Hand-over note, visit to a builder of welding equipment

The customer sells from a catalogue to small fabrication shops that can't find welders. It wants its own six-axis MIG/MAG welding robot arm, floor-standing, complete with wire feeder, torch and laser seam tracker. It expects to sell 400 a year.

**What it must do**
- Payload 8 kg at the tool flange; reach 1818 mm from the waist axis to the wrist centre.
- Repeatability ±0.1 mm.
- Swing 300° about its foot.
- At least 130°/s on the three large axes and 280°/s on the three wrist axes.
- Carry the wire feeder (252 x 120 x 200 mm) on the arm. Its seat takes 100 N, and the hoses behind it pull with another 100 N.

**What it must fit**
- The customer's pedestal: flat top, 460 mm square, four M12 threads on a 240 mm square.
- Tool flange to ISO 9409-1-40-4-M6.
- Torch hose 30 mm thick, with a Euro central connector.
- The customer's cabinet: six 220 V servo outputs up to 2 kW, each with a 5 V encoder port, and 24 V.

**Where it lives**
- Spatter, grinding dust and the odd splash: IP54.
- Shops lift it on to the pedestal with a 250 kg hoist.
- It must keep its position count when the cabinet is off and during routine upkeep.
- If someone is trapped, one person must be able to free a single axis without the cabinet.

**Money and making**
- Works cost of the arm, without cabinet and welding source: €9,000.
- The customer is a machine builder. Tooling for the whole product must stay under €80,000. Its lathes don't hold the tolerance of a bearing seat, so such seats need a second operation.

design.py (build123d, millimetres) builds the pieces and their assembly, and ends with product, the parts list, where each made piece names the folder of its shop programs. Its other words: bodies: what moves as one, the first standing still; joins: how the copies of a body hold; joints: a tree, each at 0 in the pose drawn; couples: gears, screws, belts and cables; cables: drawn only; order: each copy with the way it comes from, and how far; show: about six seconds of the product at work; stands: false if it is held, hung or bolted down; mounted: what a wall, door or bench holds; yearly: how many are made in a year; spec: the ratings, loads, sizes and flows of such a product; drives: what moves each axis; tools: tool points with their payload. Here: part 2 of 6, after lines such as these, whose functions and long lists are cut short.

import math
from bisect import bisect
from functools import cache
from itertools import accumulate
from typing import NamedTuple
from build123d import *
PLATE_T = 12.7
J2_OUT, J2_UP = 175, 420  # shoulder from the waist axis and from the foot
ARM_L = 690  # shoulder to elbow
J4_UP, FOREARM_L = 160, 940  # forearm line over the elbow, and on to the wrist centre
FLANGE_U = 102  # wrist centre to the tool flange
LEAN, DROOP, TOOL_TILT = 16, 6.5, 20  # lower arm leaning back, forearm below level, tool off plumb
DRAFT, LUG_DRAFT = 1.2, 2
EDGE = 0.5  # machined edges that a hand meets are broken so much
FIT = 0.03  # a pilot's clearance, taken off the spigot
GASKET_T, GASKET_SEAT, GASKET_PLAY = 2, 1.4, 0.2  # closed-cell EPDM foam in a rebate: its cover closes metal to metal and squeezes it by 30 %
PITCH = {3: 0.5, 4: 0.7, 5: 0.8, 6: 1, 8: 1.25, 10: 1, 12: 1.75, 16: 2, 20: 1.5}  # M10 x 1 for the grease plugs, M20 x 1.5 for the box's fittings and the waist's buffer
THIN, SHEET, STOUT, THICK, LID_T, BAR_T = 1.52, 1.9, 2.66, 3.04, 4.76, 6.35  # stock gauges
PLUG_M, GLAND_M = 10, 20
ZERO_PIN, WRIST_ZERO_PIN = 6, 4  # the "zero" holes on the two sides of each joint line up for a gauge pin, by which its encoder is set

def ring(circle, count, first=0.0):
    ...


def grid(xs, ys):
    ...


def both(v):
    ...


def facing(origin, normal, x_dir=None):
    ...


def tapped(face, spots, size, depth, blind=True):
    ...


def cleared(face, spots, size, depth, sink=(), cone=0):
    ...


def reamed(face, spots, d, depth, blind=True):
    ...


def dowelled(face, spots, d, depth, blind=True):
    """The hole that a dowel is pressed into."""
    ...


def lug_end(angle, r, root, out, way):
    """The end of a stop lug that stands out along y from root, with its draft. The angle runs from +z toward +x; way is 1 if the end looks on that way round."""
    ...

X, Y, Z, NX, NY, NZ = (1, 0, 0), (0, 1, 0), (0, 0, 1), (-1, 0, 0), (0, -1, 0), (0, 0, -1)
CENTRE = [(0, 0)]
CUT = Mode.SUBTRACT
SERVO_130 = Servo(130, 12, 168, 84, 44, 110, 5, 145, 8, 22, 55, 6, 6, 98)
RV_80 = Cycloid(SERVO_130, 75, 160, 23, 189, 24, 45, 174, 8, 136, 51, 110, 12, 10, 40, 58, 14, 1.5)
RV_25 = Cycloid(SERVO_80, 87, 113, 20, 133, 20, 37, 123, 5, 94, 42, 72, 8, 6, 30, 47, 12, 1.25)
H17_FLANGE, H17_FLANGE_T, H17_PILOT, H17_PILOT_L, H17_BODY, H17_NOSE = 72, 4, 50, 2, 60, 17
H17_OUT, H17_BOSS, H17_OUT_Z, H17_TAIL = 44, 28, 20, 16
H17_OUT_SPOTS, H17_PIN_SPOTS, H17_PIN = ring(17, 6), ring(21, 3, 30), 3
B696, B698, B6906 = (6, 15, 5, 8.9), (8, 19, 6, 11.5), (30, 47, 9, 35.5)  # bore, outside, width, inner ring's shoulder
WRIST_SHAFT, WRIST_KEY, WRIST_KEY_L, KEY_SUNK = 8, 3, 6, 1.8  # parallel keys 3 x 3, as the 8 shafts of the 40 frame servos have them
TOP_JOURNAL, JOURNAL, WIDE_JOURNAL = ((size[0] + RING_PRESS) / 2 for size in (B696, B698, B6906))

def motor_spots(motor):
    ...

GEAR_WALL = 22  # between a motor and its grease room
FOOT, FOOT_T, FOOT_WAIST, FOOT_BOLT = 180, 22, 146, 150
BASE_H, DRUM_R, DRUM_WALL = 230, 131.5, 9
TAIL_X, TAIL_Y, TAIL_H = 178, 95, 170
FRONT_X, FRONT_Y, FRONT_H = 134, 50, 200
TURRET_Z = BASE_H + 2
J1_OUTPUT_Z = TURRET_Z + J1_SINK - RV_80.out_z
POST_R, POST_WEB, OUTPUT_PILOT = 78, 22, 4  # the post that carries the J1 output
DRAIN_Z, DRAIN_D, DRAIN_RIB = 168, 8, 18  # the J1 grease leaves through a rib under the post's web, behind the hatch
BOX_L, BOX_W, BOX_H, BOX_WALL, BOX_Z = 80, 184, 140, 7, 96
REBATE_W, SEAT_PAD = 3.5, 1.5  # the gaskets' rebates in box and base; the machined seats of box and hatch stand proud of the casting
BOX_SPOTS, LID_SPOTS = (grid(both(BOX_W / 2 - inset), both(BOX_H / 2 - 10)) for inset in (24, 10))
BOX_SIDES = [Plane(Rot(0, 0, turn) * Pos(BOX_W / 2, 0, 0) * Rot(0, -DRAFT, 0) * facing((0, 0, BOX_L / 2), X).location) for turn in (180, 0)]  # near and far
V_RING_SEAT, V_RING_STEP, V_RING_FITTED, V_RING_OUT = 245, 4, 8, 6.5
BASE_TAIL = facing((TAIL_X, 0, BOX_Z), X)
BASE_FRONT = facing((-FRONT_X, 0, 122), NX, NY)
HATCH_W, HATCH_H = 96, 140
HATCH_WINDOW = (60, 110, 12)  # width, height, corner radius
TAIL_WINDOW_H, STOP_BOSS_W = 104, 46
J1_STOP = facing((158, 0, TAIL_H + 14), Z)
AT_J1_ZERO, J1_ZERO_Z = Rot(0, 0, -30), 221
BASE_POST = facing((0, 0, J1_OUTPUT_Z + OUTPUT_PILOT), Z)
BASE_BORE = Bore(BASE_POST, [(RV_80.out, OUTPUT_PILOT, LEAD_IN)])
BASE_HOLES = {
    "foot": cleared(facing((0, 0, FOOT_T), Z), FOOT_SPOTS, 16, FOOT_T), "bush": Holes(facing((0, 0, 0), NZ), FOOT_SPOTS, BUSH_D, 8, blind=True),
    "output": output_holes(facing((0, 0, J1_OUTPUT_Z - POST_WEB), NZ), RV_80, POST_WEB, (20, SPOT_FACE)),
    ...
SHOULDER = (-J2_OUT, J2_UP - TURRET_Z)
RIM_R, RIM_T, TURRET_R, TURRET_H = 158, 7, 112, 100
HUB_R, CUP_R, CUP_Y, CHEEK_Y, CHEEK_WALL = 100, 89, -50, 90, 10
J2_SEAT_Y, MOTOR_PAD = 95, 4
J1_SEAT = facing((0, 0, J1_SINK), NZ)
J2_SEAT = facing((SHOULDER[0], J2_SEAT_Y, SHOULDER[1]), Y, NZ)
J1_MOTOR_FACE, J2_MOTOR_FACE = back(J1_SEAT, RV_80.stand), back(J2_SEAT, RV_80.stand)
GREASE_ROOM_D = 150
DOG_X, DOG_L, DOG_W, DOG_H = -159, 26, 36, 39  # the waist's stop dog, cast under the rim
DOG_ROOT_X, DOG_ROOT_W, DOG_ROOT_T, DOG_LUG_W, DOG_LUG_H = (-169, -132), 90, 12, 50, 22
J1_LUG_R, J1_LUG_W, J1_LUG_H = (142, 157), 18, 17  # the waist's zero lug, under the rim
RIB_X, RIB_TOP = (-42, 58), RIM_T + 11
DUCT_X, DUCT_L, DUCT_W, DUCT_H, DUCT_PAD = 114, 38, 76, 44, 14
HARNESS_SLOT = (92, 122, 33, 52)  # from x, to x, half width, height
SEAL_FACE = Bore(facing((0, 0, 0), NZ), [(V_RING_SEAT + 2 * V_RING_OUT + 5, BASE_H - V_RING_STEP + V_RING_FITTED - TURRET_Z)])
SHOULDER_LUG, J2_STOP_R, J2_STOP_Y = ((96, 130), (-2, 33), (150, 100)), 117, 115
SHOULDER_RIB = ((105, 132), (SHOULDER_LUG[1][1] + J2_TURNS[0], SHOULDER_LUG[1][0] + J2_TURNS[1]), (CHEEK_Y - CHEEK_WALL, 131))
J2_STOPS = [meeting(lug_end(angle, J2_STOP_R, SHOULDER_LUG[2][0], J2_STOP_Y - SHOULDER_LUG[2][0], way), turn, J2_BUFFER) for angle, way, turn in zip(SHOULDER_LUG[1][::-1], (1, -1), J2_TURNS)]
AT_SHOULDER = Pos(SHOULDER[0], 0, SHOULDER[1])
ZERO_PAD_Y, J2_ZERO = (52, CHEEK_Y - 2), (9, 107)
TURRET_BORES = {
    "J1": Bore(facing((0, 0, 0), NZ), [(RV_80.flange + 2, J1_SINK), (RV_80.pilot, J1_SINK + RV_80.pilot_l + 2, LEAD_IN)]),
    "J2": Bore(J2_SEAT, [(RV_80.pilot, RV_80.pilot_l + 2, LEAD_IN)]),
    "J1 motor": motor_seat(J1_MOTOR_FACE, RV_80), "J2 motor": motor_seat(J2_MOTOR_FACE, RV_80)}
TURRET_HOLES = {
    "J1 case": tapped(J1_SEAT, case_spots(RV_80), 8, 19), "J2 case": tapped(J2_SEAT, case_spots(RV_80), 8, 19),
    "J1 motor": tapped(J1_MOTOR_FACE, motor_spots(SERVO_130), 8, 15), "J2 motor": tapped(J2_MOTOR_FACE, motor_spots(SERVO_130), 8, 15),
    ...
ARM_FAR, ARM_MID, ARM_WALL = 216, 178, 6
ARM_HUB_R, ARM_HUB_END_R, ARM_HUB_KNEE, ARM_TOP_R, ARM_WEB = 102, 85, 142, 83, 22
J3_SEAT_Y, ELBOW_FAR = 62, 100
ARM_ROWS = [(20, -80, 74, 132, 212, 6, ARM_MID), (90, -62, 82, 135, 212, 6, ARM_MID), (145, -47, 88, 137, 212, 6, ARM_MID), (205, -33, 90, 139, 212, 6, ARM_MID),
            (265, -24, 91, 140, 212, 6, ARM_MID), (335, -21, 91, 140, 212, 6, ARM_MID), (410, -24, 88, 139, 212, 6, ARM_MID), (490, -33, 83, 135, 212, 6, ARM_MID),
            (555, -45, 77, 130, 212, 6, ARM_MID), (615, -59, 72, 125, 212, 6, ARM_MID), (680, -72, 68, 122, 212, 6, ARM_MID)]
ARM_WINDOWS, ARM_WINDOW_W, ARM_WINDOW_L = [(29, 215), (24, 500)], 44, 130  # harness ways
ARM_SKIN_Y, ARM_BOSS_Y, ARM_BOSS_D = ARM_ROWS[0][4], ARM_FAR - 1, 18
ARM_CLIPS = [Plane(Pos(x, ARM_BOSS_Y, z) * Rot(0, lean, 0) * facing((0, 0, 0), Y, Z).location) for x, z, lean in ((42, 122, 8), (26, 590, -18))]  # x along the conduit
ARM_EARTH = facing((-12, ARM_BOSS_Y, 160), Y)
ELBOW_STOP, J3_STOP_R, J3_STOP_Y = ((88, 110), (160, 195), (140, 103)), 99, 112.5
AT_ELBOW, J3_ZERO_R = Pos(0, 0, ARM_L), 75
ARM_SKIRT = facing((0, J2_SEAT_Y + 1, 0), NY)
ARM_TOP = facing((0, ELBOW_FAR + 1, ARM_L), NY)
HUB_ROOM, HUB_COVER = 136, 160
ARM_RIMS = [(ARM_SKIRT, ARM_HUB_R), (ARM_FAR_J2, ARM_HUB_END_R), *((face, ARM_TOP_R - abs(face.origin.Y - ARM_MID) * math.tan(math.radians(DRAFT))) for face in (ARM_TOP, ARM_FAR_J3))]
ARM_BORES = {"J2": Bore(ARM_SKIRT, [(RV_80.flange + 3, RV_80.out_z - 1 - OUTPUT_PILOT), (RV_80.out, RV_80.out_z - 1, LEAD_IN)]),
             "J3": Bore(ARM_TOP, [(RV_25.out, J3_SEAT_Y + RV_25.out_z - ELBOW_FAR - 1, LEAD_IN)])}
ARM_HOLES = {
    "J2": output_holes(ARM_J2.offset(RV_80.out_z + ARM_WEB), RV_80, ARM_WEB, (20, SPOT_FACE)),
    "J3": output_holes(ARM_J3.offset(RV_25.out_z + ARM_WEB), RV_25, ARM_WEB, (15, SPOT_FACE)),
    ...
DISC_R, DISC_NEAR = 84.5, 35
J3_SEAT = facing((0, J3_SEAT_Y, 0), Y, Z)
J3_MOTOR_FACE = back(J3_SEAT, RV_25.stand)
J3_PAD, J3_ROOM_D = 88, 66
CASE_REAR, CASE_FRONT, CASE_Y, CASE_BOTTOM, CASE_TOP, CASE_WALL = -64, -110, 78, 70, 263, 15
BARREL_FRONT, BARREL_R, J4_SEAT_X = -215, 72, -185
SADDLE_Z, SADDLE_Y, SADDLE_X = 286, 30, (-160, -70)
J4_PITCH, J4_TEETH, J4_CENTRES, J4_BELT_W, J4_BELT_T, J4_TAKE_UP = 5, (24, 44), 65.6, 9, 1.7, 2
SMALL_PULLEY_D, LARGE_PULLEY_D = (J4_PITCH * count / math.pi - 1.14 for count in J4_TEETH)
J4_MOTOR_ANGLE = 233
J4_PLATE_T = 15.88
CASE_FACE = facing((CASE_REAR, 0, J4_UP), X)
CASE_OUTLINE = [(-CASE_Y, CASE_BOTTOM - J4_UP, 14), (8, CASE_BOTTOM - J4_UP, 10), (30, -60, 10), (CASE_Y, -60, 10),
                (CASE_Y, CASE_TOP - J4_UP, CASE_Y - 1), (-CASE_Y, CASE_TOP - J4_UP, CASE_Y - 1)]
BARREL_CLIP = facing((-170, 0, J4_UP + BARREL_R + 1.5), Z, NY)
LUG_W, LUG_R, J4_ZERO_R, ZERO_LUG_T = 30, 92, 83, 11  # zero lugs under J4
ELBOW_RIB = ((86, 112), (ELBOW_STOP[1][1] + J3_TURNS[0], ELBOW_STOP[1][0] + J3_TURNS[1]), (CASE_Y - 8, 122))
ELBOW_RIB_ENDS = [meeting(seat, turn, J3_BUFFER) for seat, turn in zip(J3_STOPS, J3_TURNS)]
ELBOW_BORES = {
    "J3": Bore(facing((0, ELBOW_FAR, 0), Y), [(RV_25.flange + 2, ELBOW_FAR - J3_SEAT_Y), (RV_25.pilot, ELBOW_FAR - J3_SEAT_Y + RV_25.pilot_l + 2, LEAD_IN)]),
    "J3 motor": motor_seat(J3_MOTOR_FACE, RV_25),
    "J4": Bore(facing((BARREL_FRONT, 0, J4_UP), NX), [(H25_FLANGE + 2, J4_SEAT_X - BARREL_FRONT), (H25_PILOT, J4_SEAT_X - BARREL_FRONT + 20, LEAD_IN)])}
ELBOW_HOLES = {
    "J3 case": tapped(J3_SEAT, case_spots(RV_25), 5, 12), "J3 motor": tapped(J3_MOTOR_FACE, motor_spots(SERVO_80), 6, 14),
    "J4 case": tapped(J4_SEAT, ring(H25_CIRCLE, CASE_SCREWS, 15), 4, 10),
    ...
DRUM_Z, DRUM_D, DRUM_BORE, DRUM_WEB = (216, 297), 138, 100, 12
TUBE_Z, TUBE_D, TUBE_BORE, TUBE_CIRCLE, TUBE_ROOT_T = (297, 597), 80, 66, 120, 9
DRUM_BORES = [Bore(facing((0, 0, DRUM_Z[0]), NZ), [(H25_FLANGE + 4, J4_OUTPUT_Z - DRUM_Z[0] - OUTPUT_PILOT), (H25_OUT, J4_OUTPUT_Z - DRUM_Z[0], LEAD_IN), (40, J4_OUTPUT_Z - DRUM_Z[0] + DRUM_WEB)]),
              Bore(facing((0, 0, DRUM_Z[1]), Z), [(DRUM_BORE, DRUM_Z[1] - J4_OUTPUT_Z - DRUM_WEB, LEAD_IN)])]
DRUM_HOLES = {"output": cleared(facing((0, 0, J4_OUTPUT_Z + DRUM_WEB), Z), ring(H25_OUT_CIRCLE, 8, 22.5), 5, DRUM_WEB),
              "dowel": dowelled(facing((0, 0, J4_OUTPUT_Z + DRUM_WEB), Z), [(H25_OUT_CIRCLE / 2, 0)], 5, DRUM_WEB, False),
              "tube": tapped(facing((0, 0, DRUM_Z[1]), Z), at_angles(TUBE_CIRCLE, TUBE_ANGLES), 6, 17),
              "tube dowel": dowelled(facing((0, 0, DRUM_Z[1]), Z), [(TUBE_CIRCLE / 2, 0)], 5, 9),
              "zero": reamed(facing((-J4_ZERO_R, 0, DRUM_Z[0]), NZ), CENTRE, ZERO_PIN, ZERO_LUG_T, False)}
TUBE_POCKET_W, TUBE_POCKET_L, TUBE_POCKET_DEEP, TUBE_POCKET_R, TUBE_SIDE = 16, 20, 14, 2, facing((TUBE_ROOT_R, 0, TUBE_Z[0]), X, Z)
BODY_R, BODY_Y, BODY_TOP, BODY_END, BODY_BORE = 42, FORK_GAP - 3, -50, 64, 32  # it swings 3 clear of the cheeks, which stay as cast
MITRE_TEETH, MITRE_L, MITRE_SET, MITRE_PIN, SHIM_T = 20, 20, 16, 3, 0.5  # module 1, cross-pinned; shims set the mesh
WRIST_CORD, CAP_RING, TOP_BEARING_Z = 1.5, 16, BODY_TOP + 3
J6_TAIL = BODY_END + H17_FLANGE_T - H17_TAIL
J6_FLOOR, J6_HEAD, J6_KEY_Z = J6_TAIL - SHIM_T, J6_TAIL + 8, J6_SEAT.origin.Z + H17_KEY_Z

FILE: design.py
J6_SHAFT_OUTLINE = [(0, TOP_BEARING_Z), (TOP_JOURNAL - 0.4, TOP_BEARING_Z), (TOP_JOURNAL, TOP_BEARING_Z + 0.4), (TOP_JOURNAL, TOP_BEARING_Z + B696[2]), (JOURNAL - 0.2, TOP_BEARING_Z + B696[2]),
                    (JOURNAL, TOP_BEARING_Z + B696[2] + 0.4), (JOURNAL, MITRE_L), (5.5, MITRE_L), (5.5, J6_TAIL - 8), (8, J6_TAIL - 5.5), (8, J6_HEAD - 0.5),
                    (7.5, J6_HEAD), (WRIST_SHAFT / 2 + 0.3, J6_HEAD), (WRIST_SHAFT / 2, J6_HEAD - 0.3), (WRIST_SHAFT / 2, J6_FLOOR), (0, J6_FLOOR)]
J6_SHAFT_SET_HOLE = tapped(facing((-8, 0, J6_KEY_Z - 0.5), NX), CENTRE, 3, 4.5, False)
# tool flange ISO 9409-1-40-4-M6, whose hole of 6 H7 takes the tool's pin: z from the J6 output's face
FLANGE_T, FLANGE_D, FLANGE_RECESS, FLANGE_WEB = FLANGE_U - BODY_END - H17_FLANGE_T - H17_OUT_Z, 50, 25, 4
FLANGE_SPOTS, FLANGE_DOWEL = ring(40, 4, 45), [(20, 0)]
FLANGE_OUTLINE = [(0, 0), (H17_BOSS / 2, 0), (H17_BOSS / 2, -1.2), (H17_BOSS / 2 + 0.3, -1.5), (FLANGE_D / 2 - 0.5, -1.5), ((FLANGE_D - FIT) / 2, -1), ((FLANGE_D - FIT) / 2, FLANGE_T - 0.5),
                  (FLANGE_D / 2 - 0.5, FLANGE_T), (FLANGE_RECESS / 2 + 0.5, FLANGE_T), (FLANGE_RECESS / 2, FLANGE_T - 0.5), (FLANGE_RECESS / 2, FLANGE_WEB), (0, FLANGE_WEB)]
FLANGE_HOLES = {"output": cleared(facing((0, 0, FLANGE_WEB), Z), H17_OUT_SPOTS, 4, FLANGE_WEB), "tool": tapped(facing((0, 0, FLANGE_T), Z), FLANGE_SPOTS, 6, FLANGE_T + 1.5, False),
                "dowel": reamed(facing((0, 0, FLANGE_T), Z), FLANGE_DOWEL, 6, 8), "pins": dowelled(facing((0, 0, FLANGE_WEB), Z), H17_PIN_SPOTS, H17_PIN, FLANGE_WEB, False),
                "zero": reamed(facing((-FLANGE_D / 2, 0, FLANGE_T / 2), NX), CENTRE, WRIST_ZERO_PIN, 6)}

# ---------------------------------------------------------------- torch set (the wrist body's frame; x toward the torch)
# The adapter's screws stand on washers, their heads 4 under the sensor
ADAPTER_D, ADAPTER_T, SENSOR_SPOTS, SENSOR_DOWEL = 84, 12, ring(74, 4, 45), [(37, 0)]
SENSOR_PILOT, ADAPTER_END = 58, ADAPTER_T + THICK + 2.5  # its spigot centres hose arm and sensor
ADAPTER_OUTLINE = [(8, -4), (FLANGE_RECESS / 2 - 0.5, -4), ((FLANGE_RECESS - FIT) / 2, -3.5), ((FLANGE_RECESS - FIT) / 2, 0), (ADAPTER_D / 2 - 1, 0), (ADAPTER_D / 2, 1),
                   (ADAPTER_D / 2, ADAPTER_T - 0.5), (ADAPTER_D / 2 - 0.5, ADAPTER_T), ((SENSOR_PILOT - 2 * FIT) / 2, ADAPTER_T), ((SENSOR_PILOT - 2 * FIT) / 2, ADAPTER_END - 0.5),
                   (SENSOR_PILOT / 2 - 0.5, ADAPTER_END), (8, ADAPTER_END)]
ADAPTER_TOP, ADAPTER_SEAT = facing((0, 0, ADAPTER_END), Z), facing((0, 0, ADAPTER_T), Z)
ADAPTER_HOLES = {"flange": cleared(ADAPTER_TOP, FLANGE_SPOTS, 6, ADAPTER_END, sink=(13, ADAPTER_END - 5.5)), "dowel": dowelled(ADAPTER_TOP, FLANGE_DOWEL, 6, ADAPTER_END, False),
                 "sensor": tapped(ADAPTER_SEAT, SENSOR_SPOTS, 4, ADAPTER_T, False), "sensor dowel": dowelled(ADAPTER_SEAT, SENSOR_DOWEL, 4, 7)}
SENSOR_U, SENSOR_END, SENSOR_TOOL_SPOTS, SENSOR_TOOL_DOWELS = FLANGE_U + ADAPTER_T + THICK, 209, ring(28, 4, 45), ring(34, 2)
SLEEVE_AT, SLEEVE_ANGLE, SLEEVE_L, SLEEVE_D, HOSE_D = (33, -65, 112), 18, 92, 46, 30
SLEEVE_SPOTS = grid((20, 36), [31])
TORCH_X, TORCH_D, TORCH_CLAMP_U, TORCH_CLAMP_T = 115, 40, 303, 26
BRACKET_T, BRACKET_R, BRACKET_W, BRACKET_X, BRACKET_REAR = 9.53, 15, 40, 81, -33
BRACKET_END = TORCH_CLAMP_U + TORCH_CLAMP_T
BRACKET_SEAT = facing((BRACKET_X - BRACKET_T, 0, BRACKET_END - SENSOR_END - TORCH_CLAMP_T / 2), NX)
TORCH_KEY, TORCH_KEY_IN = 4, 3  # one dowel locates the clamp on the bracket and runs in the keyway of the torch's jacket
BRACKET_HOLES = {"sensor": cleared(facing((0, 0, BRACKET_T), Z), SENSOR_TOOL_SPOTS, 5, BRACKET_T, cone=11.2), "dowel": dowelled(facing((0, 0, BRACKET_T), Z), SENSOR_TOOL_DOWELS, 4, BRACKET_T, False),
                 "clamp": cleared(BRACKET_SEAT, grid(both(11), [0]), 5, BRACKET_T, cone=11.2), "key": reamed(BRACKET_SEAT, CENTRE, TORCH_KEY, BRACKET_T, False)}
CLAMP_AF, CLAMP_EAR, CLAMP_SLIT = 58, 37, 2
TORCH_CLAMP_OUTLINE = [(BRACKET_X - TORCH_X, -BRACKET_W / 2, 1), (-12, -CLAMP_AF / 2, 3), (12, -CLAMP_AF / 2, 3), (24, -15, 7), (CLAMP_EAR, -15, 2),
                       (CLAMP_EAR, 15, 2), (24, 15, 7), (12, CLAMP_AF / 2, 3), (-12, CLAMP_AF / 2, 3), (BRACKET_X - TORCH_X, BRACKET_W / 2, 1)]
TORCH_CLAMP_HOLES = {"bracket": tapped(facing((BRACKET_X - TORCH_X, 0, TORCH_CLAMP_T / 2), NX), grid(both(11), [0]), 5, 10),
                     "key": dowelled(facing((BRACKET_X - TORCH_X, 0, TORCH_CLAMP_T / 2), NX), CENTRE, TORCH_KEY, TORCH_X - BRACKET_X - TORCH_D / 2 + 0.5, False),
                     "pinch": cleared(facing((30, -15, TORCH_CLAMP_T / 2), NY), CENTRE, 6, 15 - CLAMP_SLIT / 2),
                     "pinch thread": tapped(facing((30, 15, TORCH_CLAMP_T / 2), Y), CENTRE, 6, 15 - CLAMP_SLIT / 2, False)}
NECK_D, NECK_KNEE, NECK_BEND, NECK_R, NOZZLE_TIP = 18, 455, 22, 130, 117
NECK_CLAMP_U, NECK_CLAMP_T, NECK_CLAMP_Y, NECK_CLAMP_L, NECK_CAP_L, NECK_GAP = 396, 32, 22, 40, 16, 1
NECK_SPOTS = grid(both(15), both(8))
# seam tracker: origin on its front face at the links' height, x to its rear, z up
TRACKER_AT, TRACKER_TILT = (40, 0, 400), 18
TRACKER_L, TRACKER_Y, TRACKER_Z = 62, 18, (-51, 51)
CARRIER_L, CARRIER_H, RAIL_T = 14, 40, 6
LINK_X, LINK_W, LINK_ROWS = (-66, 44), 26, both(6)
LINK_NECK_X, LINK_CARRIER_X = -56, -RAIL_T - 6
SHIELD_SPOTS, SHIELD_DROP = grid((12, 52), [0]), 55

# ---------------------------------------------------------------- feeder and shelf (the elbow's frame)
SHELF_X, SHELF_Y, SHELF_LIP, SHELF_T = (-196, 54), (-68, 88), 18, STOUT
SHELF_TOP = SADDLE_Z + SHELF_T
FEEDER_X, FEEDER_Y, FEEDER_H, FEEDER_FOOT = (-200, 52), 60, 200, 16
FEEDER_Z = SHELF_TOP + FEEDER_FOOT
FEEDER_SPOTS = grid((-170, 23), both(46))
TORCH_PORT = (FEEDER_X[0], 14, 364)
FEEDER_SOCKET = facing((FEEDER_X[1], -16, 398), X)
TIE_PLATE_X, TIE_PLATE_Z = (-6, 18), (-42, 5.5)  # two like plates hang behind the shelf's near lip, for the ties of the hoses
RIGGER_DROP, RIGGER_FOOT, RIGGER_X = 26, 56, CASE_REAR + J4_PLATE_T  # its foot is screwed to the J4 motor plate
RIGGER_PATH = [(RIGGER_X, -RIGGER_DROP - RIGGER_FOOT), (RIGGER_X, -RIGGER_DROP), (118, -RIGGER_DROP), (144, 0), (180, 0)]
CROSSBAR_X, CROSSBAR_L, CROSSBAR_W = 165, 120, 24
HOOP_SPOTS = grid([0], both(38))
PLUG_BRACKET_Y, PLUG_BRACKET_L, PLUG_BRACKET_Z = -64, 66, (0, 66)
PLUG_BLOCK_SPOTS = grid((14, 54), (36, 54))

# ---------------------------------------------------------------- where the links stand
BASE = Pos(0, 0, PLATE_T)
TURRET = BASE * Pos(0, 0, TURRET_Z)
ARM = BASE * Pos(-J2_OUT, 0, J2_UP) * Rot(0, LEAN, 0)
ELBOW = ARM * Pos(0, 0, ARM_L) * Rot(0, -LEAN - DROOP, 0)
FOREARM = ELBOW * facing((0, 0, J4_UP), NX, Z).location
FORK = ELBOW * Pos(-FOREARM_L, 0, J4_UP)
WRIST = FORK * Rot(0, DROOP + 180 + TOOL_TILT, 0)
TRACKER_IN_WRIST = Pos(TRACKER_AT) * Rot(0, 180 - TRACKER_TILT, 0)
TRACKER = WRIST * TRACKER_IN_WRIST
SLEEVE_IN_WRIST = Pos(SLEEVE_AT) * Rot(0, 0, SLEEVE_ANGLE)


# ---------------------------------------------------------------- sketches and features
def corners(points, closed=True):
    """Edges through points (x, y[, corner radius])."""
    spots, count, stops = [Vector(p[0], p[1]) for p in points], len(points), []
    for k, point in enumerate(points):
        here = spots[k]
        if len(point) < 3 or not point[2]:
            stops.append((here, None, here))
            continue
        a, b = (spots[k - 1] - here).normalized(), (spots[(k + 1) % count] - here).normalized()
        half = math.acos(a.dot(b)) / 2
        reach = point[2] / math.tan(half)
        stops.append((here + a * reach, here + (a + b).normalized() * (point[2] / math.sin(half) - point[2]), here + b * reach))
    edges = []
    for k, (start, middle, end) in enumerate(stops):
        if middle is not None:
            edges.append(Edge.make_three_point_arc(start, middle, end))
        if (closed or k < count - 1) and (stops[(k + 1) % count][0] - end).length > 1e-5:
            edges.append(Edge.make_line(end, stops[(k + 1) % count][0]))
    return edges


def figure(points):
    """A sketch face through points (x, y[, corner radius]), looking up."""
    turn = sum(a[0] * b[1] - b[0] * a[1] for a, b in zip(points, [*points[1:], points[0]]))
    return Face(Wire(corners(points if turn > 0 else points[::-1])))


def oblong(x0, x1, y0, y1, r=0.0):
    return figure([(x0, y0, r), (x1, y0, r), (x1, y1, r), (x0, y1, r)])


def disc(d, x=0.0, y=0.0):
    return Face(Wire.make_circle(d / 2, Plane((x, y, 0))))


def round_the(centre, r, before, after):
    """Corners whose roundings carry an outline anticlockwise round a circle, from one point to the next."""
    way = lambda p, side: math.atan2(p[1] - centre[1], p[0] - centre[0]) + side * math.acos(r / math.dist(p[:2], centre))
    start = way(before, 1)
    step = (way(after, -1) - start) % (2 * math.pi) / 3
    far = r / math.cos(step / 2)
    return [(centre[0] + far * math.cos(start + k * step), centre[1] + far * math.sin(start + k * step), r) for k in (0.5, 1.5, 2.5)]


def belt_run(centres, first, second):
    """The outline round two circles of these diameters, at the origin and on +x."""
    sine = (first - second) / 2 / centres
    spot = lambda x, d, side: Vector(x + sine * d / 2, side * math.sqrt(1 - sine ** 2) * d / 2)
    a, b, c, d = spot(0, first, -1), spot(centres, second, -1), spot(centres, second, 1), spot(0, first, 1)
    return Face(Wire([Edge.make_line(a, b), Edge.make_three_point_arc(b, (centres + second / 2, 0), c), Edge.make_line(c, d), Edge.make_three_point_arc(d, (-first / 2, 0), a)]))


def spun(outline, on=Plane.XY):
    """The solid that an outline (radius, z[, corner radius]) sweeps about a plane's normal."""
    return Solid.revolve(Plane.XZ * figure(outline), 360, Axis.Z).moved(on.location)


def rod(d, start, end, on=Plane.XY):
    return Solid.make_cylinder(d / 2, abs(end - start), on.offset(min(start, end)))


def slab(face, start, end, on=Plane.XY):
    return Solid.extrude(on.offset(start) * face, on.z_dir * (end - start))


def drawn(face, on, above, below=0.0, draft=DRAFT):
    """A sketch on a parting plane, drawn out to each side with draft."""
    halves = [Solid.extrude_taper(face, (0, 0, reach), draft) for reach in (above, below) if reach]
    if below:
        halves[-1] = halves[-1].mirror(Plane.XY)
    return (halves[0].fuse(halves[1]) if above and below else halves[0]).moved(on.location)


def stop_lug(radii, angles, ys, ends=()):
    """A cast lug round an axis along y; its ends have draft too, or are cut back to the faces given."""
    (inner, outer), (root, top) = radii, ys
    lean = abs(top - root) * math.tan(math.radians(LUG_DRAFT))
    profile = Rot(0, angles[0], 0) * Plane.YZ.location * figure([(root, inner), (top, inner + lean), (top, outer - lean), (root, outer)])
    ends = ends or [lug_end(angle, outer, root, top - root, way) for angle, way in zip(angles, both(1))]
    return Solid.revolve(profile, angles[1] - angles[0], Axis.Y).cut(*(slab(oblong(*both(60), *both(40)), 0, 30, end) for end in ends))


def boss(face, d, deep):
    """A round cast boss that ends in this face."""
    return spun([(0, -deep), (d / 2 + deep / 4, -deep), (d / 2, 0, 2), (0, 0)], face)


@cache
def pan_head(d):
    """The cross-recessed head of a bought unit's own screw, on z = 0."""
    return spun([(0, -1), (d / 2, -1), (d / 2, 0.3 * d, 0.2 * d), (0, 0.3 * d)]).cut(*(Rot(0, 0, turn) * slab(oblong(*both(0.27 * d), *both(0.06 * d)), 0.1 * d, d) for turn in (0, 90)))


def key_outline(middle, length, width):
    """A parallel key seen from outside its shaft, in ALONG_SHAFT."""
    return oblong(middle - length / 2, middle + length / 2, *both(width / 2), width / 2)


ALONG_SHAFT = facing((0, 0, 0), X, Z)


def hole_outline(holes):
    """Half the section of one hole, from its mouth at z = 0 down."""
    r, deep, points = holes.d / 2, holes.depth, [(0, 0)]
    if holes.sink:
        points += [(holes.sink[0] / 2, 0), (holes.sink[0] / 2, -holes.sink[1]), (r, -holes.sink[1])]
    elif holes.cone:
        points += [(holes.cone / 2, 0), (r, r - holes.cone / 2)]
    else:
        points.append((r, 0))
    points.append((r, -deep))
    if holes.blind and holes.kind != "drill":
        r, deep = pilot_drill(holes) / 2, pilot_depth(holes)
        points += [(r, -holes.depth), (r, -deep)]
    return points + [(0, -deep - (0.6 * r if holes.blind else 0))]


def pilot_drill(holes):
    return {"tap": round(holes.d - PITCH.get(holes.d, 0) + 0.001, 1), "ream": round(holes.d - 0.2, 1), "drill": holes.d}[holes.kind]


def pilot_depth(holes):
    return holes.depth + {"tap": 2 * PITCH.get(holes.d, 0), "ream": 0.52, "drill": 0}[holes.kind] * holes.blind


def drill(*patterns):
    """Cuts patterns of holes in the open part."""
    tools = []
    for holes in patterns:
        one = spun(hole_outline(holes))
        tools += [one.moved(holes.face.location * Pos(x, y)) for x, y in holes.spots]
    add(tools, mode=CUT)


def bore(*seats):
    """Cuts stepped seats in the open part."""
    for seat in seats:
        points, top = [(0, 0)], 0
        for d, deep, *lead in seat.steps:
            points += [(d / 2 + lead[0], -top), (d / 2, -top - lead[0])] if lead else [(d / 2, -top)]
            points.append((d / 2, -deep))
            top = deep
        add(spun([*points, (0, -top)], seat.face), mode=CUT)


def break_rims(*rims):
    """Chamfers round outer edges (face, radius) of the open part."""
    add([spun([(r - EDGE, 0), (r + EDGE, -2 * EDGE), (r + EDGE, EDGE), (r - 2 * EDGE, EDGE)], face) for face, r in rims], mode=CUT)


def teeth(module, count, backlash):
    """Involute spur teeth of 20 degrees, one of them on +x."""
    pitch, angle = module * count / 2, math.radians(20)
    base, tip, root = pitch * math.cos(angle), pitch + module, pitch - 1.25 * module
    involute = lambda a: math.tan(a) - a
    half = lambda r: (math.pi * module / 2 - backlash) / (2 * pitch) + involute(angle) - involute(math.acos(min(base / r, 1)))
    spot = lambda r, a: Vector(r * math.cos(a), r * math.sin(a))
    flank = [(root, half(root) + 0.2 * module / root)] + [(r, half(r)) for r in (root + (tip - root) * f for f in (0.15, 0.4, 0.7, 1))]
    edges, step = [], 2 * math.pi / count
    for k in range(count):
        up, down = [spot(r, k * step - a) for r, a in flank], [spot(r, k * step + a) for r, a in flank[::-1]]
        edges += [Edge.make_spline(up), Edge.make_three_point_arc(up[-1], spot(tip, k * step), down[0]), Edge.make_spline(down),
                  Edge.make_three_point_arc(down[-1], spot(root, (k + 0.5) * step), spot(root, (k + 1) * step - flank[0][1]))]
    return Face(Wire(edges))


def strip(path, t, r):
    """The section of a bent strip whose left face follows path; r is the inside radius of its bends."""
    spots, left, right = [Vector(*p) for p in path], [], []
    ways = [(b - a).normalized() for a, b in zip(spots, spots[1:])]
    for k, spot in enumerate(spots):
        a, b = ways[max(k - 1, 0)], ways[min(k, len(ways) - 1)]
        out = spot + Vector(a.Y + b.Y, -a.X - b.X) * (t / (1 + a.dot(b)))
        turn = a.cross(b).Z
        inside, outside = (0, 0) if abs(turn) < 1e-6 else (r, r + t)
        left.append((spot.X, spot.Y, inside if turn > 0 else outside))
        right.append((out.X, out.Y, outside if turn > 0 else inside))
    return figure(left + right[::-1])


def pipe(d, path, on=Plane.XY):
    """A round bar along a flat path (x, y[, bend radius])."""
    line = on * Wire(corners(path, closed=False))
    return Solid.sweep(Face(Wire.make_circle(d / 2, Plane(line @ 0, z_dir=line % 0))), line)


def section(x, y0, y1, z0, z1, n, mid, slope, side):
    """The outline across X at x: y0 to y1 wide at height mid, z0 to z1 high. n: 2 an ellipse, 3 full, 6 nearly square; (above, below) if they differ. Both halves lean in from mid by slope, the draft."""
    y, half, edges = (y0 + y1) / 2, (y1 - y0) / 2, []
    for high, power in zip((z1 - mid, z0 - mid), n if isinstance(n, tuple) else (n, n)):
        if abs(high) < 1e-6:
            edges.append(Edge.make_line((x, y1, mid), (x, y0, mid)))
            continue
        lean = min(slope * abs(high), 0.6 * half)
        turns = [k * math.pi / 400 for k in range(401)]
        rise = [abs(math.sin(t)) ** (2 / power) if 0 < k < 400 else 0 for k, t in enumerate(turns)]
        fine = [Vector(x, y + (half - lean * r) * math.copysign(abs(math.cos(t)) ** (2 / power), math.cos(t)), mid + high * r) for t, r in zip(turns, rise)]
        run = [0, *accumulate((b - a).length for a, b in zip(fine, fine[1:]))]
        spots = [(bisect(run, s := run[-1] * k / 12) - 1, s) for k in range(1, 12)]
        points = [fine[0], *(fine[i] + (fine[i + 1] - fine[i]) * ((s - run[i]) / (run[i + 1] - run[i])) for i, s in spots), fine[-1]]
        ways = [Vector(0, -lean, way * high).normalized() * (run[-1] / 12) for way in (1, -1)]
        edges.append(Edge.make_spline(points, ways, parameters=list(range(13)), scale=False))
    return Wire([edges[side < 0], Edge.make_line((x, y0, mid), (x, y1, mid))] if side else edges)


def rounded(s, depth, how):
    """Rows that close the end s over depth: a "dome", a barrel about "y" or "z" (which narrows at its tip, for draft), or "flat" with an edge of that radius."""
    x, y0, y1, z0, z1, n, mid = s
    y, out = (y0 + y1) / 2, []
    for f in (0.12, 0.2, 0.3, 0.4, 0.5, 0.6, 0.7, 0.8, 0.87, 0.93, 0.97, 0.99, 1):
        fy, fz = {"dome": (f, f), "y": (1, f), "z": (f, 1 - (1 - f) ** 4 * 1.3), "flat": (1, 1)}[how]
        edge = abs(depth) * (1 - f) * (how == "flat")
        out.append((x + depth * (1 - math.sqrt(1 - f * f)), y + (y0 - y) * fy + edge, y + (y1 - y) * fy - edge, mid + (z0 - mid) * fz + edge, mid + (z1 - mid) * fz - edge, n, mid))
    return out


def even(rows):
    """Rows at even steps, on curves that pass through the given ones and never overshoot them: a loft through uneven sections bulges."""
    flat = [(*r[:5], *(r[5] if isinstance(r[5], tuple) else (r[5], r[5])), r[6]) for r in rows]
    steps = [math.hypot(b[0] - a[0], max(abs(v - u) for u, v in zip(a[1:5], b[1:5]))) for a, b in zip(flat, flat[1:])]
    rates = [[(v - u) / h for u, v in zip(a, b)] for a, b, h in zip(flat, flat[1:], steps)]
    slopes = [rates[0], *([2 * p * q / (p + q) if p * q > 0 else 0 for p, q in zip(a, b)] for a, b in zip(rates, rates[1:])), rates[-1]]
    out, count = [], min(max(round(sum(steps) / 15), 20), 40)
    for i in range(count):
        s, k = i * sum(steps) / (count - 1), 0
        while k < len(steps) - 1 and s > steps[k]:
            s, k = s - steps[k], k + 1
        t, h = s / steps[k], steps[k]
        r = [(1 + 2 * t) * (1 - t) ** 2 * a + t * (1 - t) ** 2 * h * p + t * t * (3 - 2 * t) * b + t * t * (t - 1) * h * q for a, b, p, q in zip(flat[k], flat[k + 1], slopes[k], slopes[k + 1])]
        out.append((*r[:5], (r[5], r[6]), r[7]))
    return out


def laid(rows, wall, start, end, past):
    rows = [(*r[:5], r[5] if len(r) > 5 else 2.5, r[6] if len(r) > 6 else (r[3] + r[4]) / 2) for r in rows]
    if wall:
        slope = lambda k, i: (rows[min(k + 1, len(rows) - 1)][i] - rows[max(k - 1, 0)][i]) / (rows[min(k + 1, len(rows) - 1)][0] - rows[max(k - 1, 0)][0])
        rows = [(r[0], *(r[i] + wall * math.hypot(1, slope(k, i)) * (1 if i % 2 else -1) for i in range(1, 5)), *r[5:]) for k, r in enumerate(rows)]
    for way, how in ((1, start), (-1, end)):
        first, rest = (rows[0], rows[1:]) if way > 0 else (rows[-1], rows[-2::-1])
        first = (first[0] + way * (wall if how else -past * bool(wall)), *first[1:])
        rows = ((rounded(first, way * max(how[0] - wall, 1), how[1]) if how else [first]) + rest)[::way]
    return even(rows)


def body(rows, wall=0.0, start=None, end=None, side=0, past=1.0, draft=1.5, at=Plane.XY):
    """A smooth solid along X through rows (x, y0, y1, z0, z1, n, mid); n and mid may be left off; mid = z0 (a flat bottom) is for solid bodies with square or dome ends only.
    start, end: (depth, "dome", "y", "z" or "flat") closes that end inside the first or last x, round or with an edge radius, and the next row lies further in than depth; None cuts it square and leaves it open.
    With wall: the room inside, which runs past an open end. side: 1 or -1 gives only what lies above or below mid; a room then reaches 1 past it, so that a half shell is the one less the other. at: where X, Y and Z lie."""
    rows = [(*r[:6], r[6] - side * bool(wall)) for r in laid(rows, wall, start, end, past)]
    near = [(rows[max(k - 1, 0)], rows[min(k + 1, len(rows) - 1)]) for k in range(len(rows))]
    steep = [min(math.hypot(1, max(abs(b[1] - a[1]), abs(b[2] - a[2])) / (b[0] - a[0])), 4) for a, b in near]
    return Solid.make_loft([at * section(*r, math.tan(math.radians(draft)) * s, side) for r, s in zip(rows, steep)])


# ---------------------------------------------------------------- base
def foot_outline():
    lug, waist = 100, 52
    side = lambda turn: [(*tuple(Vector(x, y).rotate(Axis.Z, turn))[:2], r) for x, y, r in ((FOOT, FOOT, 28), (lug, FOOT, 40), (waist, FOOT_WAIST, 90), (-waist, FOOT_WAIST, 90), (-lug, FOOT, 40))]
    return [*side(0), *side(90), *side(180), (FOOT, -FOOT, 28)]

@cache
def base_skin(stock=0.0):
    """The base's outside; stock is what the foundry leaves on the faces that are machined."""
    lean = math.tan(math.radians(DRAFT))
    with BuildPart() as skin:
        add(drawn(figure(foot_outline()), Plane.XY.offset(-stock), FOOT_T + stock))
        fillet(skin.faces().sort_by(Axis.Z)[-1].edges(), 3)
        add(spun([(0, FOOT_T - 2), (DRUM_R + 8, FOOT_T - 2), (DRUM_R + 8, FOOT_T - 1), (DRUM_R, FOOT_T + 3, 6), (DRUM_R - lean * (BASE_H + stock - FOOT_T - 3), BASE_H + stock), (0, BASE_H + stock)]))
        tail = [(TAIL_Y + 22, FOOT_T - 2), (TAIL_Y + 22, FOOT_T - 1), (TAIL_Y + 2, FOOT_T + 4, 20), (TAIL_Y - 1.2, TAIL_H, 8)]
        add(slab(figure([*tail, *((-p[0], *p[1:]) for p in tail[::-1])]), 60, TAIL_X - SEAT_PAD, Plane.YZ))
        add(slab(figure([(-FRONT_Y - 4, FOOT_T - 2), (FRONT_Y + 4, FOOT_T - 2), (FRONT_Y, FRONT_H, 8), (-FRONT_Y, FRONT_H, 8)]), SEAT_PAD - FRONT_X, -100, Plane.YZ))
        add([slab(oblong(*both(w / 2), *both(h / 2), 8), -SEAT_PAD - 1, stock, face) for w, h, face in ((BOX_W, BOX_H, BASE_TAIL), (HATCH_W, HATCH_H, BASE_FRONT))])
        add(drawn(oblong(110, TAIL_X - SEAT_PAD - 1, *both(STOP_BOSS_W / 2), 12), Plane.XY.offset(TAIL_H - 2), J1_STOP.origin.Z - TAIL_H + 2, draft=LUG_DRAFT))
    return skin.part


def hatch_window(wider=0.0):
    w, h, r = HATCH_WINDOW
    return oblong(*both(w / 2 + wider), *both(h / 2 + wider), r + wider)


@cache
def base_rooms(stock=0.0, out=0.0):
    """The harness room round the post, with its two windows, and the hollow of the post; out carries them on as core prints."""
    wall, top, post = DRUM_R - DRUM_WALL, BASE_H + 1 + out, BASE_POST.origin.Z + stock
    with BuildPart() as room:
        add(spun([(POST_R + 5, FOOT_T - 6, 6), (wall, FOOT_T - 6, 6), (wall - 4, BASE_H + 1), (wall - 4, top + 1), (0, top + 1), (0, post), (POST_R, post)]))
        add(slab(oblong(*both(BOX_W / 2 - 20), BOX_Z - TAIL_WINDOW_H / 2, BOX_Z + TAIL_WINDOW_H / 2, 12), 90, TAIL_X + 1 + out, Plane.YZ))
        add(slab(hatch_window(), 105 - FRONT_X, 1 + out, BASE_FRONT))
    under = J1_OUTPUT_Z - POST_WEB
    rib = slab(oblong(-POST_R - 10, DRAIN_RIB / 2, *both(DRAIN_RIB / 2), 6), DRAIN_Z - DRAIN_RIB / 2, under + 1)
    return room.part, spun([(0, -1 - out), (POST_R - 3, -1 - out), (POST_R - 3, -1), (POST_R - 8, under, 4), (0, under)]).cut(rib)


def make_base():
    with BuildPart() as base:
        add(base_skin())
        add(base_rooms(), mode=CUT)
        bore(BASE_BORE)
        revolve(Plane.XZ * oblong(V_RING_SEAT / 2, DRUM_R, BASE_H - V_RING_STEP, BASE_H + 1), Axis.Z, mode=CUT)
        add(slab(hatch_window(REBATE_W), -GASKET_SEAT, 0, BASE_FRONT), mode=CUT)
        drill(*BASE_HOLES.values())
    return base.part


@cache
def box_skin(stock=0.0):
    return drawn(oblong(*both(BOX_W / 2), *both(BOX_H / 2), 8), Plane.XY.offset(-stock), BOX_L + 2 * stock)


def box_opening(wider=0.0):
    """It passes inside the bosses of the screws."""
    w, h, boss_w, boss_h = BOX_W / 2 - BOX_WALL - 1 + wider, BOX_H / 2 - BOX_WALL - 1 + wider, 25, 11
    quarter = [(w, h - boss_h, 3 + wider), (w - boss_w, h - boss_h, 7 - wider), (w - boss_w, h, 3 + wider)]
    return figure([(sx * x, sy * y, r) for sx, sy in ((1, 1), (-1, 1), (-1, -1), (1, -1)) for x, y, r in quarter[::sx * sy]])


@cache
def box_room(out=0.0):
    return slab(box_opening(), -1 - out, BOX_L + 1 + out)


BOX_HOLES = {"base": cleared(facing((0, 0, BOX_L), Z), BOX_SPOTS, 5, BOX_L, sink=(10, BOX_L - 32)), "lid": tapped(facing((0, 0, BOX_L), Z), LID_SPOTS, 5, 10),
             "fittings": tapped(BOX_SIDES[1], grid(both(25), [0]), GLAND_M, BOX_WALL + 1, False)}  # for the tracker's gland and the brake release socket
BOX_RIMS = [facing((0, 0, 0), NZ), facing((0, 0, BOX_L), Z)]


def make_connector_box():
    with BuildPart() as box:
        add(box_skin())
        add(box_room(), mode=CUT)
        add([slab(box_opening(REBATE_W), -GASKET_SEAT, 0, rim) for rim in BOX_RIMS], mode=CUT)
        drill(*BOX_HOLES.values())
    return box.part


# ---------------------------------------------------------------- turret
def motor_pad(face, motor, stock):
    """The raised seat of a large motor: a disc and four screw bosses."""
    return [rod(motor.pilot + 14, -MOTOR_PAD - 2, stock, face), *(rod(20, -MOTOR_PAD - 2, stock, Plane(face.location * Pos(x, y))) for x, y in motor_spots(motor))]


@cache
def turret_skin(stock=0.0):
    toe, sweep = (-126, 4), (6, 144, 260)
    side = [toe, (TURRET_R + 4, 4), (TURRET_R + 4, TURRET_H + 6), sweep, *round_the(SHOULDER, HUB_R, sweep, toe)]
    plan = [(-300, CUP_Y), (-98, CUP_Y, 24), (-66, -CHEEK_Y, 24), (48, -CHEEK_Y, 40), (TURRET_R - 4, -42, 70), (TURRET_R - 4, 42, 70), (48, CHEEK_Y, 40), (-300, CHEEK_Y)]
    with BuildPart() as skin:
        add(drawn(figure(side), Plane.XZ, CHEEK_Y + 5, CHEEK_Y + 5))
        add(slab(figure(plan), 0, 320), mode=Mode.INTERSECT)
        fillet(skin.edges().sort_by_distance((SHOULDER[0] - HUB_R, CUP_Y, SHOULDER[1]))[0], 4)
        add(spun([(0, 0), (RIM_R, 0), (RIM_R, RIM_T, 3), (TURRET_R, RIM_T + 4, 8), (TURRET_R, TURRET_H - 18, 20), (TURRET_R - 24, TURRET_H), (0, TURRET_H + 2)]))
        add(rod(2 * HUB_R - 6, -12, stock, J2_SEAT))
        # the waist's stop dog, with its root under the rim and its lug over it, and the zero lug
        add(drawn(oblong(DOG_X - DOG_L / 2 - 2, -118, 0, DOG_LUG_H, 3), Plane.XZ, DOG_LUG_W / 2, DOG_LUG_W / 2, LUG_DRAFT))
        add(slab(oblong(*DOG_ROOT_X, *both(DOG_ROOT_W / 2), 6), -DOG_ROOT_T, 2))
        add(slab(oblong(DOG_X - DOG_L / 2, DOG_X + DOG_L / 2, *both(DOG_W / 2), 3), -DOG_H, 4))
        add(AT_J1_ZERO * slab(oblong(*J1_LUG_R, *both(J1_LUG_W / 2), 3), -J1_LUG_H, 2))
        # pad for the cable duct, ribs on the rim
        add(slab(oblong(DUCT_X - 14, DUCT_X + DUCT_L - 12, *both(DUCT_W / 2 + 20), 6), 2, DUCT_PAD))
        for x in RIB_X:
            reach = math.sqrt((RIM_R - 8) ** 2 - (abs(x) + 20) ** 2)
            add(drawn(figure([(x - 26, 2), (x + 26, 2), (x + 11, RIB_TOP, 6), (x - 11, RIB_TOP, 6)]), Plane.XZ, reach, reach))
        # the shoulder's zero pad and the rib of its buffers
        add(drawn(oblong(SHOULDER[0] - 14, SHOULDER[0] + 20, SHOULDER[1] + HUB_R - 8, SHOULDER[1] + HUB_R + 14, 3), Plane.XZ.offset(-ZERO_PAD_Y[0]), 0, ZERO_PAD_Y[1] - ZERO_PAD_Y[0], LUG_DRAFT))
        add(AT_SHOULDER * stop_lug(*SHOULDER_RIB, J2_STOPS))
    return skin.part


@cache
def turret_rooms(stock=0.0, out=0.0):
    """The tray of the J1 motor, the cup of the J2 motor, the pocket under the shoulder and the two grease rooms."""
    inner, deck = CHEEK_Y - CHEEK_WALL, J1_MOTOR_FACE.origin.Z - MOTOR_PAD
    tray = figure([(-71, -inner, 34), (46, -inner, 30), (TURRET_R - 14, -38, 60), (TURRET_R - 14, 38, 60), (46, inner, 30), (-71, inner, 20)])
    tray = slab(tray, deck, 275 + out).cut(*motor_pad(J1_MOTOR_FACE, SERVO_130, stock))
    mouth = J2_MOTOR_FACE.origin.Y - CUP_Y
    cup = spun([(0, -MOTOR_PAD), (CUP_R - 1, -MOTOR_PAD, 4), (CUP_R + 0.5, mouth + 45 + out), (0, mouth + 45 + out)], J2_MOTOR_FACE).cut(*motor_pad(J2_MOTOR_FACE, SERVO_130, stock))
    pocket = slab(figure([(-251 - out, 100), (-250, 100), (-190, 84, 60), (-118, 96, 8), (-118, 26, 8), (-251 - out, 26)]), -CHEEK_Y + 14, -CUP_Y - 14, Plane.XZ)
    rooms = [spun([(0, GEAR_WALL - RV_80.stand), (GREASE_ROOM_D / 2 - 1, GEAR_WALL - RV_80.stand, 8), (GREASE_ROOM_D / 2, -RV_80.pilot_l), (0, -RV_80.pilot_l)], seat) for seat in (J1_SEAT, J2_SEAT)]
    return [tray, cup, pocket, *rooms]


def harness_way(wider=0.0):
    x0, x1, half, _ = HARNESS_SLOT
    return oblong(x0 - wider, x1 + wider, *both(half + wider), 8.5)


def make_turret():
    with BuildPart() as turret:
        add(turret_skin())
        add(turret_rooms(), mode=CUT)
        bore(SEAL_FACE, *TURRET_BORES.values())
        extrude(harness_way(), HARNESS_SLOT[3], mode=CUT)
        drill(*TURRET_HOLES.values())
    return turret.part


# ---------------------------------------------------------------- lower arm
ALONG_ARM = Plane((0, 0, 0), x_dir=Z, z_dir=Y)


@cache
def arm_skin(stock=0.0):
    skirt, top, far, lean = ARM_SKIRT.origin.Y - stock, ARM_TOP.origin.Y - stock, ARM_FAR + stock, math.tan(math.radians(DRAFT))
    end_r = ARM_HUB_END_R - stock * (ARM_HUB_R - ARM_HUB_END_R) / (ARM_FAR - ARM_HUB_KNEE)
    with BuildPart() as skin:
        add(body(ARM_ROWS, at=ALONG_ARM))
        add(spun([(0, skirt), (ARM_HUB_R, skirt), (ARM_HUB_R, ARM_HUB_KNEE, 60), (end_r, far), (0, far)], facing((0, 0, 0), Y)))
        add(spun([(0, top), (ARM_TOP_R - lean * (ARM_MID - top), top), (ARM_TOP_R, ARM_MID), (ARM_TOP_R - lean * (far - ARM_MID), far), (0, far)], facing((0, 0, ARM_L), Y)))
        # stop lugs of the shoulder and of the elbow; bosses for the conduit's clips and the earth screw
        add([stop_lug(*SHOULDER_LUG), AT_ELBOW * stop_lug(*ELBOW_STOP)])
        add([boss(face, ARM_BOSS_D, 6) for face in (*ARM_CLIPS, ARM_EARTH)])
    return skin.part


def arm_window(wider=0.0):
    return oblong(*both(ARM_WINDOW_W / 2 + wider), *both(ARM_WINDOW_L / 2 + wider), ARM_WINDOW_W / 2 - 1 + wider)


@cache
def arm_rooms(out=0.0):
    """The hollow of the arm with its two windows, and the rooms behind the hub covers."""
    with BuildPart() as hollow:
        add(body([(108, -50, 85, 137, 212, 6, ARM_MID), *ARM_ROWS[2:-2], (600, -50, 73, 128, 212, 6, ARM_MID)], ARM_WALL, (14, "flat"), (14, "flat"), at=ALONG_ARM))
        for x, z in ARM_WINDOWS:
            add(slab(Pos(x, z) * arm_window(), -ARM_FAR - out, -ARM_MID - 5, Plane.XZ))
    mouth = HUB_ROOM / 2
    rooms = [spun([(0, floor), (mouth + belly, floor, 6), (mouth + belly / 2 + 3, ARM_FAR - 22, 4), (mouth, ARM_FAR - 13), (mouth, ARM_FAR + 2 + out), (0, ARM_FAR + 2 + out)], facing((0, 0, z), Y))
             for belly, floor, z in ((18, ARM_HOLES["J2"].face.origin.Y, 0), (6, ARM_HOLES["J3"].face.origin.Y, ARM_L))]
    return [hollow.part, *rooms]


def make_lower_arm():
    with BuildPart() as arm:
        add(arm_skin())
        add(arm_rooms(), mode=CUT)
        bore(*ARM_BORES.values())
        break_rims(*ARM_RIMS)
        drill(*ARM_HOLES.values())
    return arm.part


# ---------------------------------------------------------------- elbow
ALONG_X = Plane((0, 0, 0), x_dir=X, z_dir=NY)
NECK_FRONT, NECK_REAR = (-104, 112), (CASE_REAR - 4, 58)
ELBOW_SIDE = [NECK_FRONT, *round_the((0, 0), DISC_R + 1.5, NECK_FRONT, NECK_REAR), NECK_REAR, (NECK_REAR[0], NECK_FRONT[1])]
ELBOW_FRONT = [(1 - CASE_Y, 115), (1 - CASE_Y, 66, 40), (-56, 0, 120), (-22, -52, 80), (DISC_NEAR + 6, -92), (ELBOW_FAR + 10, -92), (ELBOW_FAR + 10, 77), (CASE_Y - 6, 115)]
ELBOW_RECESS = [(-80, CASE_BOTTOM + 2, 6), (-65, -71, 62), (10, -71, 30), (42, -100), (120, -100), (120, 120), (CASE_REAR - 3, 120), (CASE_REAR - 3, CASE_BOTTOM + 2)]
ELBOW_LUG = [(-84, 52), (-105, 42, 8), (-112, -26, 2), (-76, -12)]  # the foot of the stop rib
GUSSET = [(-158, 112), (-158, 84, 6), (-112, 46, 110), (-82, -12), (-92, 112)]
# along x; bottom and top; far and near side; fullness
BARREL_ROWS = [(-160, J4_UP - 75, J4_UP + 75, -75, 75, 2, 0), (-148, J4_UP - 77, J4_UP + 75, -75, 75, 2.1, 0), (-130, J4_UP - 83, J4_UP + 76, -75, 75, 2.5, 0), (-104, J4_UP - 88, J4_UP + 78, -75, 75, 3, 0)]


@cache
def elbow_skin(stock=0.0):
    with BuildPart() as skin:
        # disc and neck, with the shroud round the J3 motor's pad
        add(drawn(figure(ELBOW_SIDE), Plane.XZ.offset(CASE_Y), 0, CASE_Y + ELBOW_FAR))
        add(slab(figure(ELBOW_FRONT), -120, 120, Plane.YZ), mode=Mode.INTERSECT)
        fillet(skin.edges().sort_by_distance((-92, -68, 38))[0], 8)
        add(slab(figure(ELBOW_RECESS), -DISC_NEAR, 100, Plane.XZ), mode=CUT)
        add(drawn(oblong(*both(J3_PAD / 2 + 1), *both(J3_PAD / 2 + 1), 10), Plane.XZ.offset(-DISC_NEAR - 5), DISC_NEAR + 5 - J3_MOTOR_FACE.origin.Y + stock))
        add(drawn(figure(ELBOW_LUG), Plane.XZ.offset(-CASE_Y + 8), 0, ELBOW_FAR - CASE_Y + 8))
        add(stop_lug(*ELBOW_RIB, ELBOW_RIB_ENDS))
        add(stop_lug((DISC_R - 6, DISC_R + 8), ELBOW_RIB[1], (ELBOW_RIB[2][0], ELBOW_FAR - 2), ELBOW_RIB_ENDS))
        if stock:
            add(spun([(0, -1), (DISC_R - 2.5, -1), (DISC_R - 2.6, stock), (0, stock)], ELBOW_BORES["J3"].face))
        # belt case, barrel and the zero lug
        case = slab(figure(CASE_OUTLINE), CASE_FRONT - CASE_REAR, stock, CASE_FACE)
        add(case.fillet(7, case.faces().sort_by(Axis.X)[0].edges()))
        add(body(BARREL_ROWS, at=ALONG_X))
        nose = -BARREL_FRONT + stock
        add(spun([(0, 150), (BARREL_R, 150), (BARREL_R, 202), (BARREL_R + 1.5, 203.5), (BARREL_R + 1.5, nose), (0, nose)], facing((0, 0, J4_UP), NX)))
        add(slab(oblong(*both(LUG_W / 2), -LUG_R, -60, 4), -BARREL_FRONT - ZERO_LUG_T, nose, facing((0, 0, J4_UP), NX, NY)))
        # gussets under the barrel, saddle for the shelf, bulge before the J4 motor's pulley, boss of the clip
        for y in (-52, 30):
            gusset = slab(figure(GUSSET), y, y + 13, Plane.XZ)
            add(gusset.fillet(4, [e for e in gusset.edges().filter_by(Plane.XZ) if -157 < e.center().X < -95 and e.center().Z < 90]))
        add(drawn(oblong(*SADDLE_X, *both(SADDLE_Y + 2), 10), Plane.XY.offset(J4_UP + 50), SADDLE_Z + stock - J4_UP - 50, draft=2))
        add(spun([(0, -36), (24, -36), (13, 0, 9), (0, 0)], facing((-126, -70, 108), NY)))
        add(boss(BARREL_CLIP, 17, 5))
    return skin.part


@cache
def elbow_rooms(out=0.0):
    """The J4 belt room, which runs on through the barrel, and the J3 grease room."""
    half, top = CASE_Y - CASE_WALL, CASE_TOP - J4_UP - CASE_WALL
    with BuildPart() as belt_room:
        add(slab(figure([(-half, -46, 44), (half, -46, 44), (half, top, half - 1), (-half, top, half - 1)]), CASE_FRONT - CASE_REAR + 9, 1 + out, CASE_FACE))
        add(slab(Rot(0, 0, J4_MOTOR_ANGLE) * belt_run(J4_CENTRES, LARGE_PULLEY_D + 16, SMALL_PULLEY_D + 18), CASE_FRONT - CASE_REAR + 9, 1 + out, CASE_FACE))
        add(spun([(0, 95), (44, 95), (44, 108, 3), (64, 116, 6), (63, 166, 8), (0, 166)], facing((0, 0, J4_UP), NX)))
    floor, shoulder = GEAR_WALL - RV_25.stand, -RV_25.pilot_l
    return [belt_room.part, spun([(0, floor), (J3_ROOM_D / 2 - 1, floor, 6), (J3_ROOM_D / 2, shoulder), (0, shoulder)], J3_SEAT)]


def make_elbow_housing():
    with BuildPart() as elbow:
        add(elbow_skin())
        chamfer(elbow.faces().sort_by(Axis.X)[0].edges(), EDGE)
        add(elbow_rooms(), mode=CUT)
        bore(*ELBOW_BORES.values())
        drill(*ELBOW_HOLES.values())
    return elbow.part


# ---------------------------------------------------------------- forearm
def drum_bodies(stock=0.0):
    """The drum and its zero lug."""
    rear, front, r = DRUM_Z[0] - stock, DRUM_Z[1] + stock, DRUM_D / 2
    return (spun([(0, rear), (BARREL_R + 1.5, rear), (BARREL_R + 1.2, DRUM_Z[0] + 12, 1), (r + 0.5, DRUM_Z[0] + 15, 2), (r - 1, front), (0, front)]),
            drawn(oblong(-LUG_R, -60, *both(LUG_W / 2), 4), Plane.XY.offset(rear), ZERO_LUG_T + stock))


@cache
def drum_skin(stock=0.0):
    with BuildPart() as skin:
        add(drum_bodies(stock))
    return skin.part


def make_forearm_drum():
    with BuildPart() as drum:
        add([solid.chamfer(EDGE, None, [edge for edge in solid.edges().filter_by(Plane.XY) if round(edge.center().Z) in DRUM_Z]) for solid in drum_bodies()])
        bore(*DRUM_BORES)
        drill(*DRUM_HOLES.values())
    return drum.part


def tube_pocket(r=TUBE_POCKET_R):
    """For the head of one of the root's screws, seen from outside; its rear wall is the washer's seat."""
    return oblong(TUBE_ROOT_T, TUBE_ROOT_T + TUBE_POCKET_L, *both(TUBE_POCKET_W / 2), r)
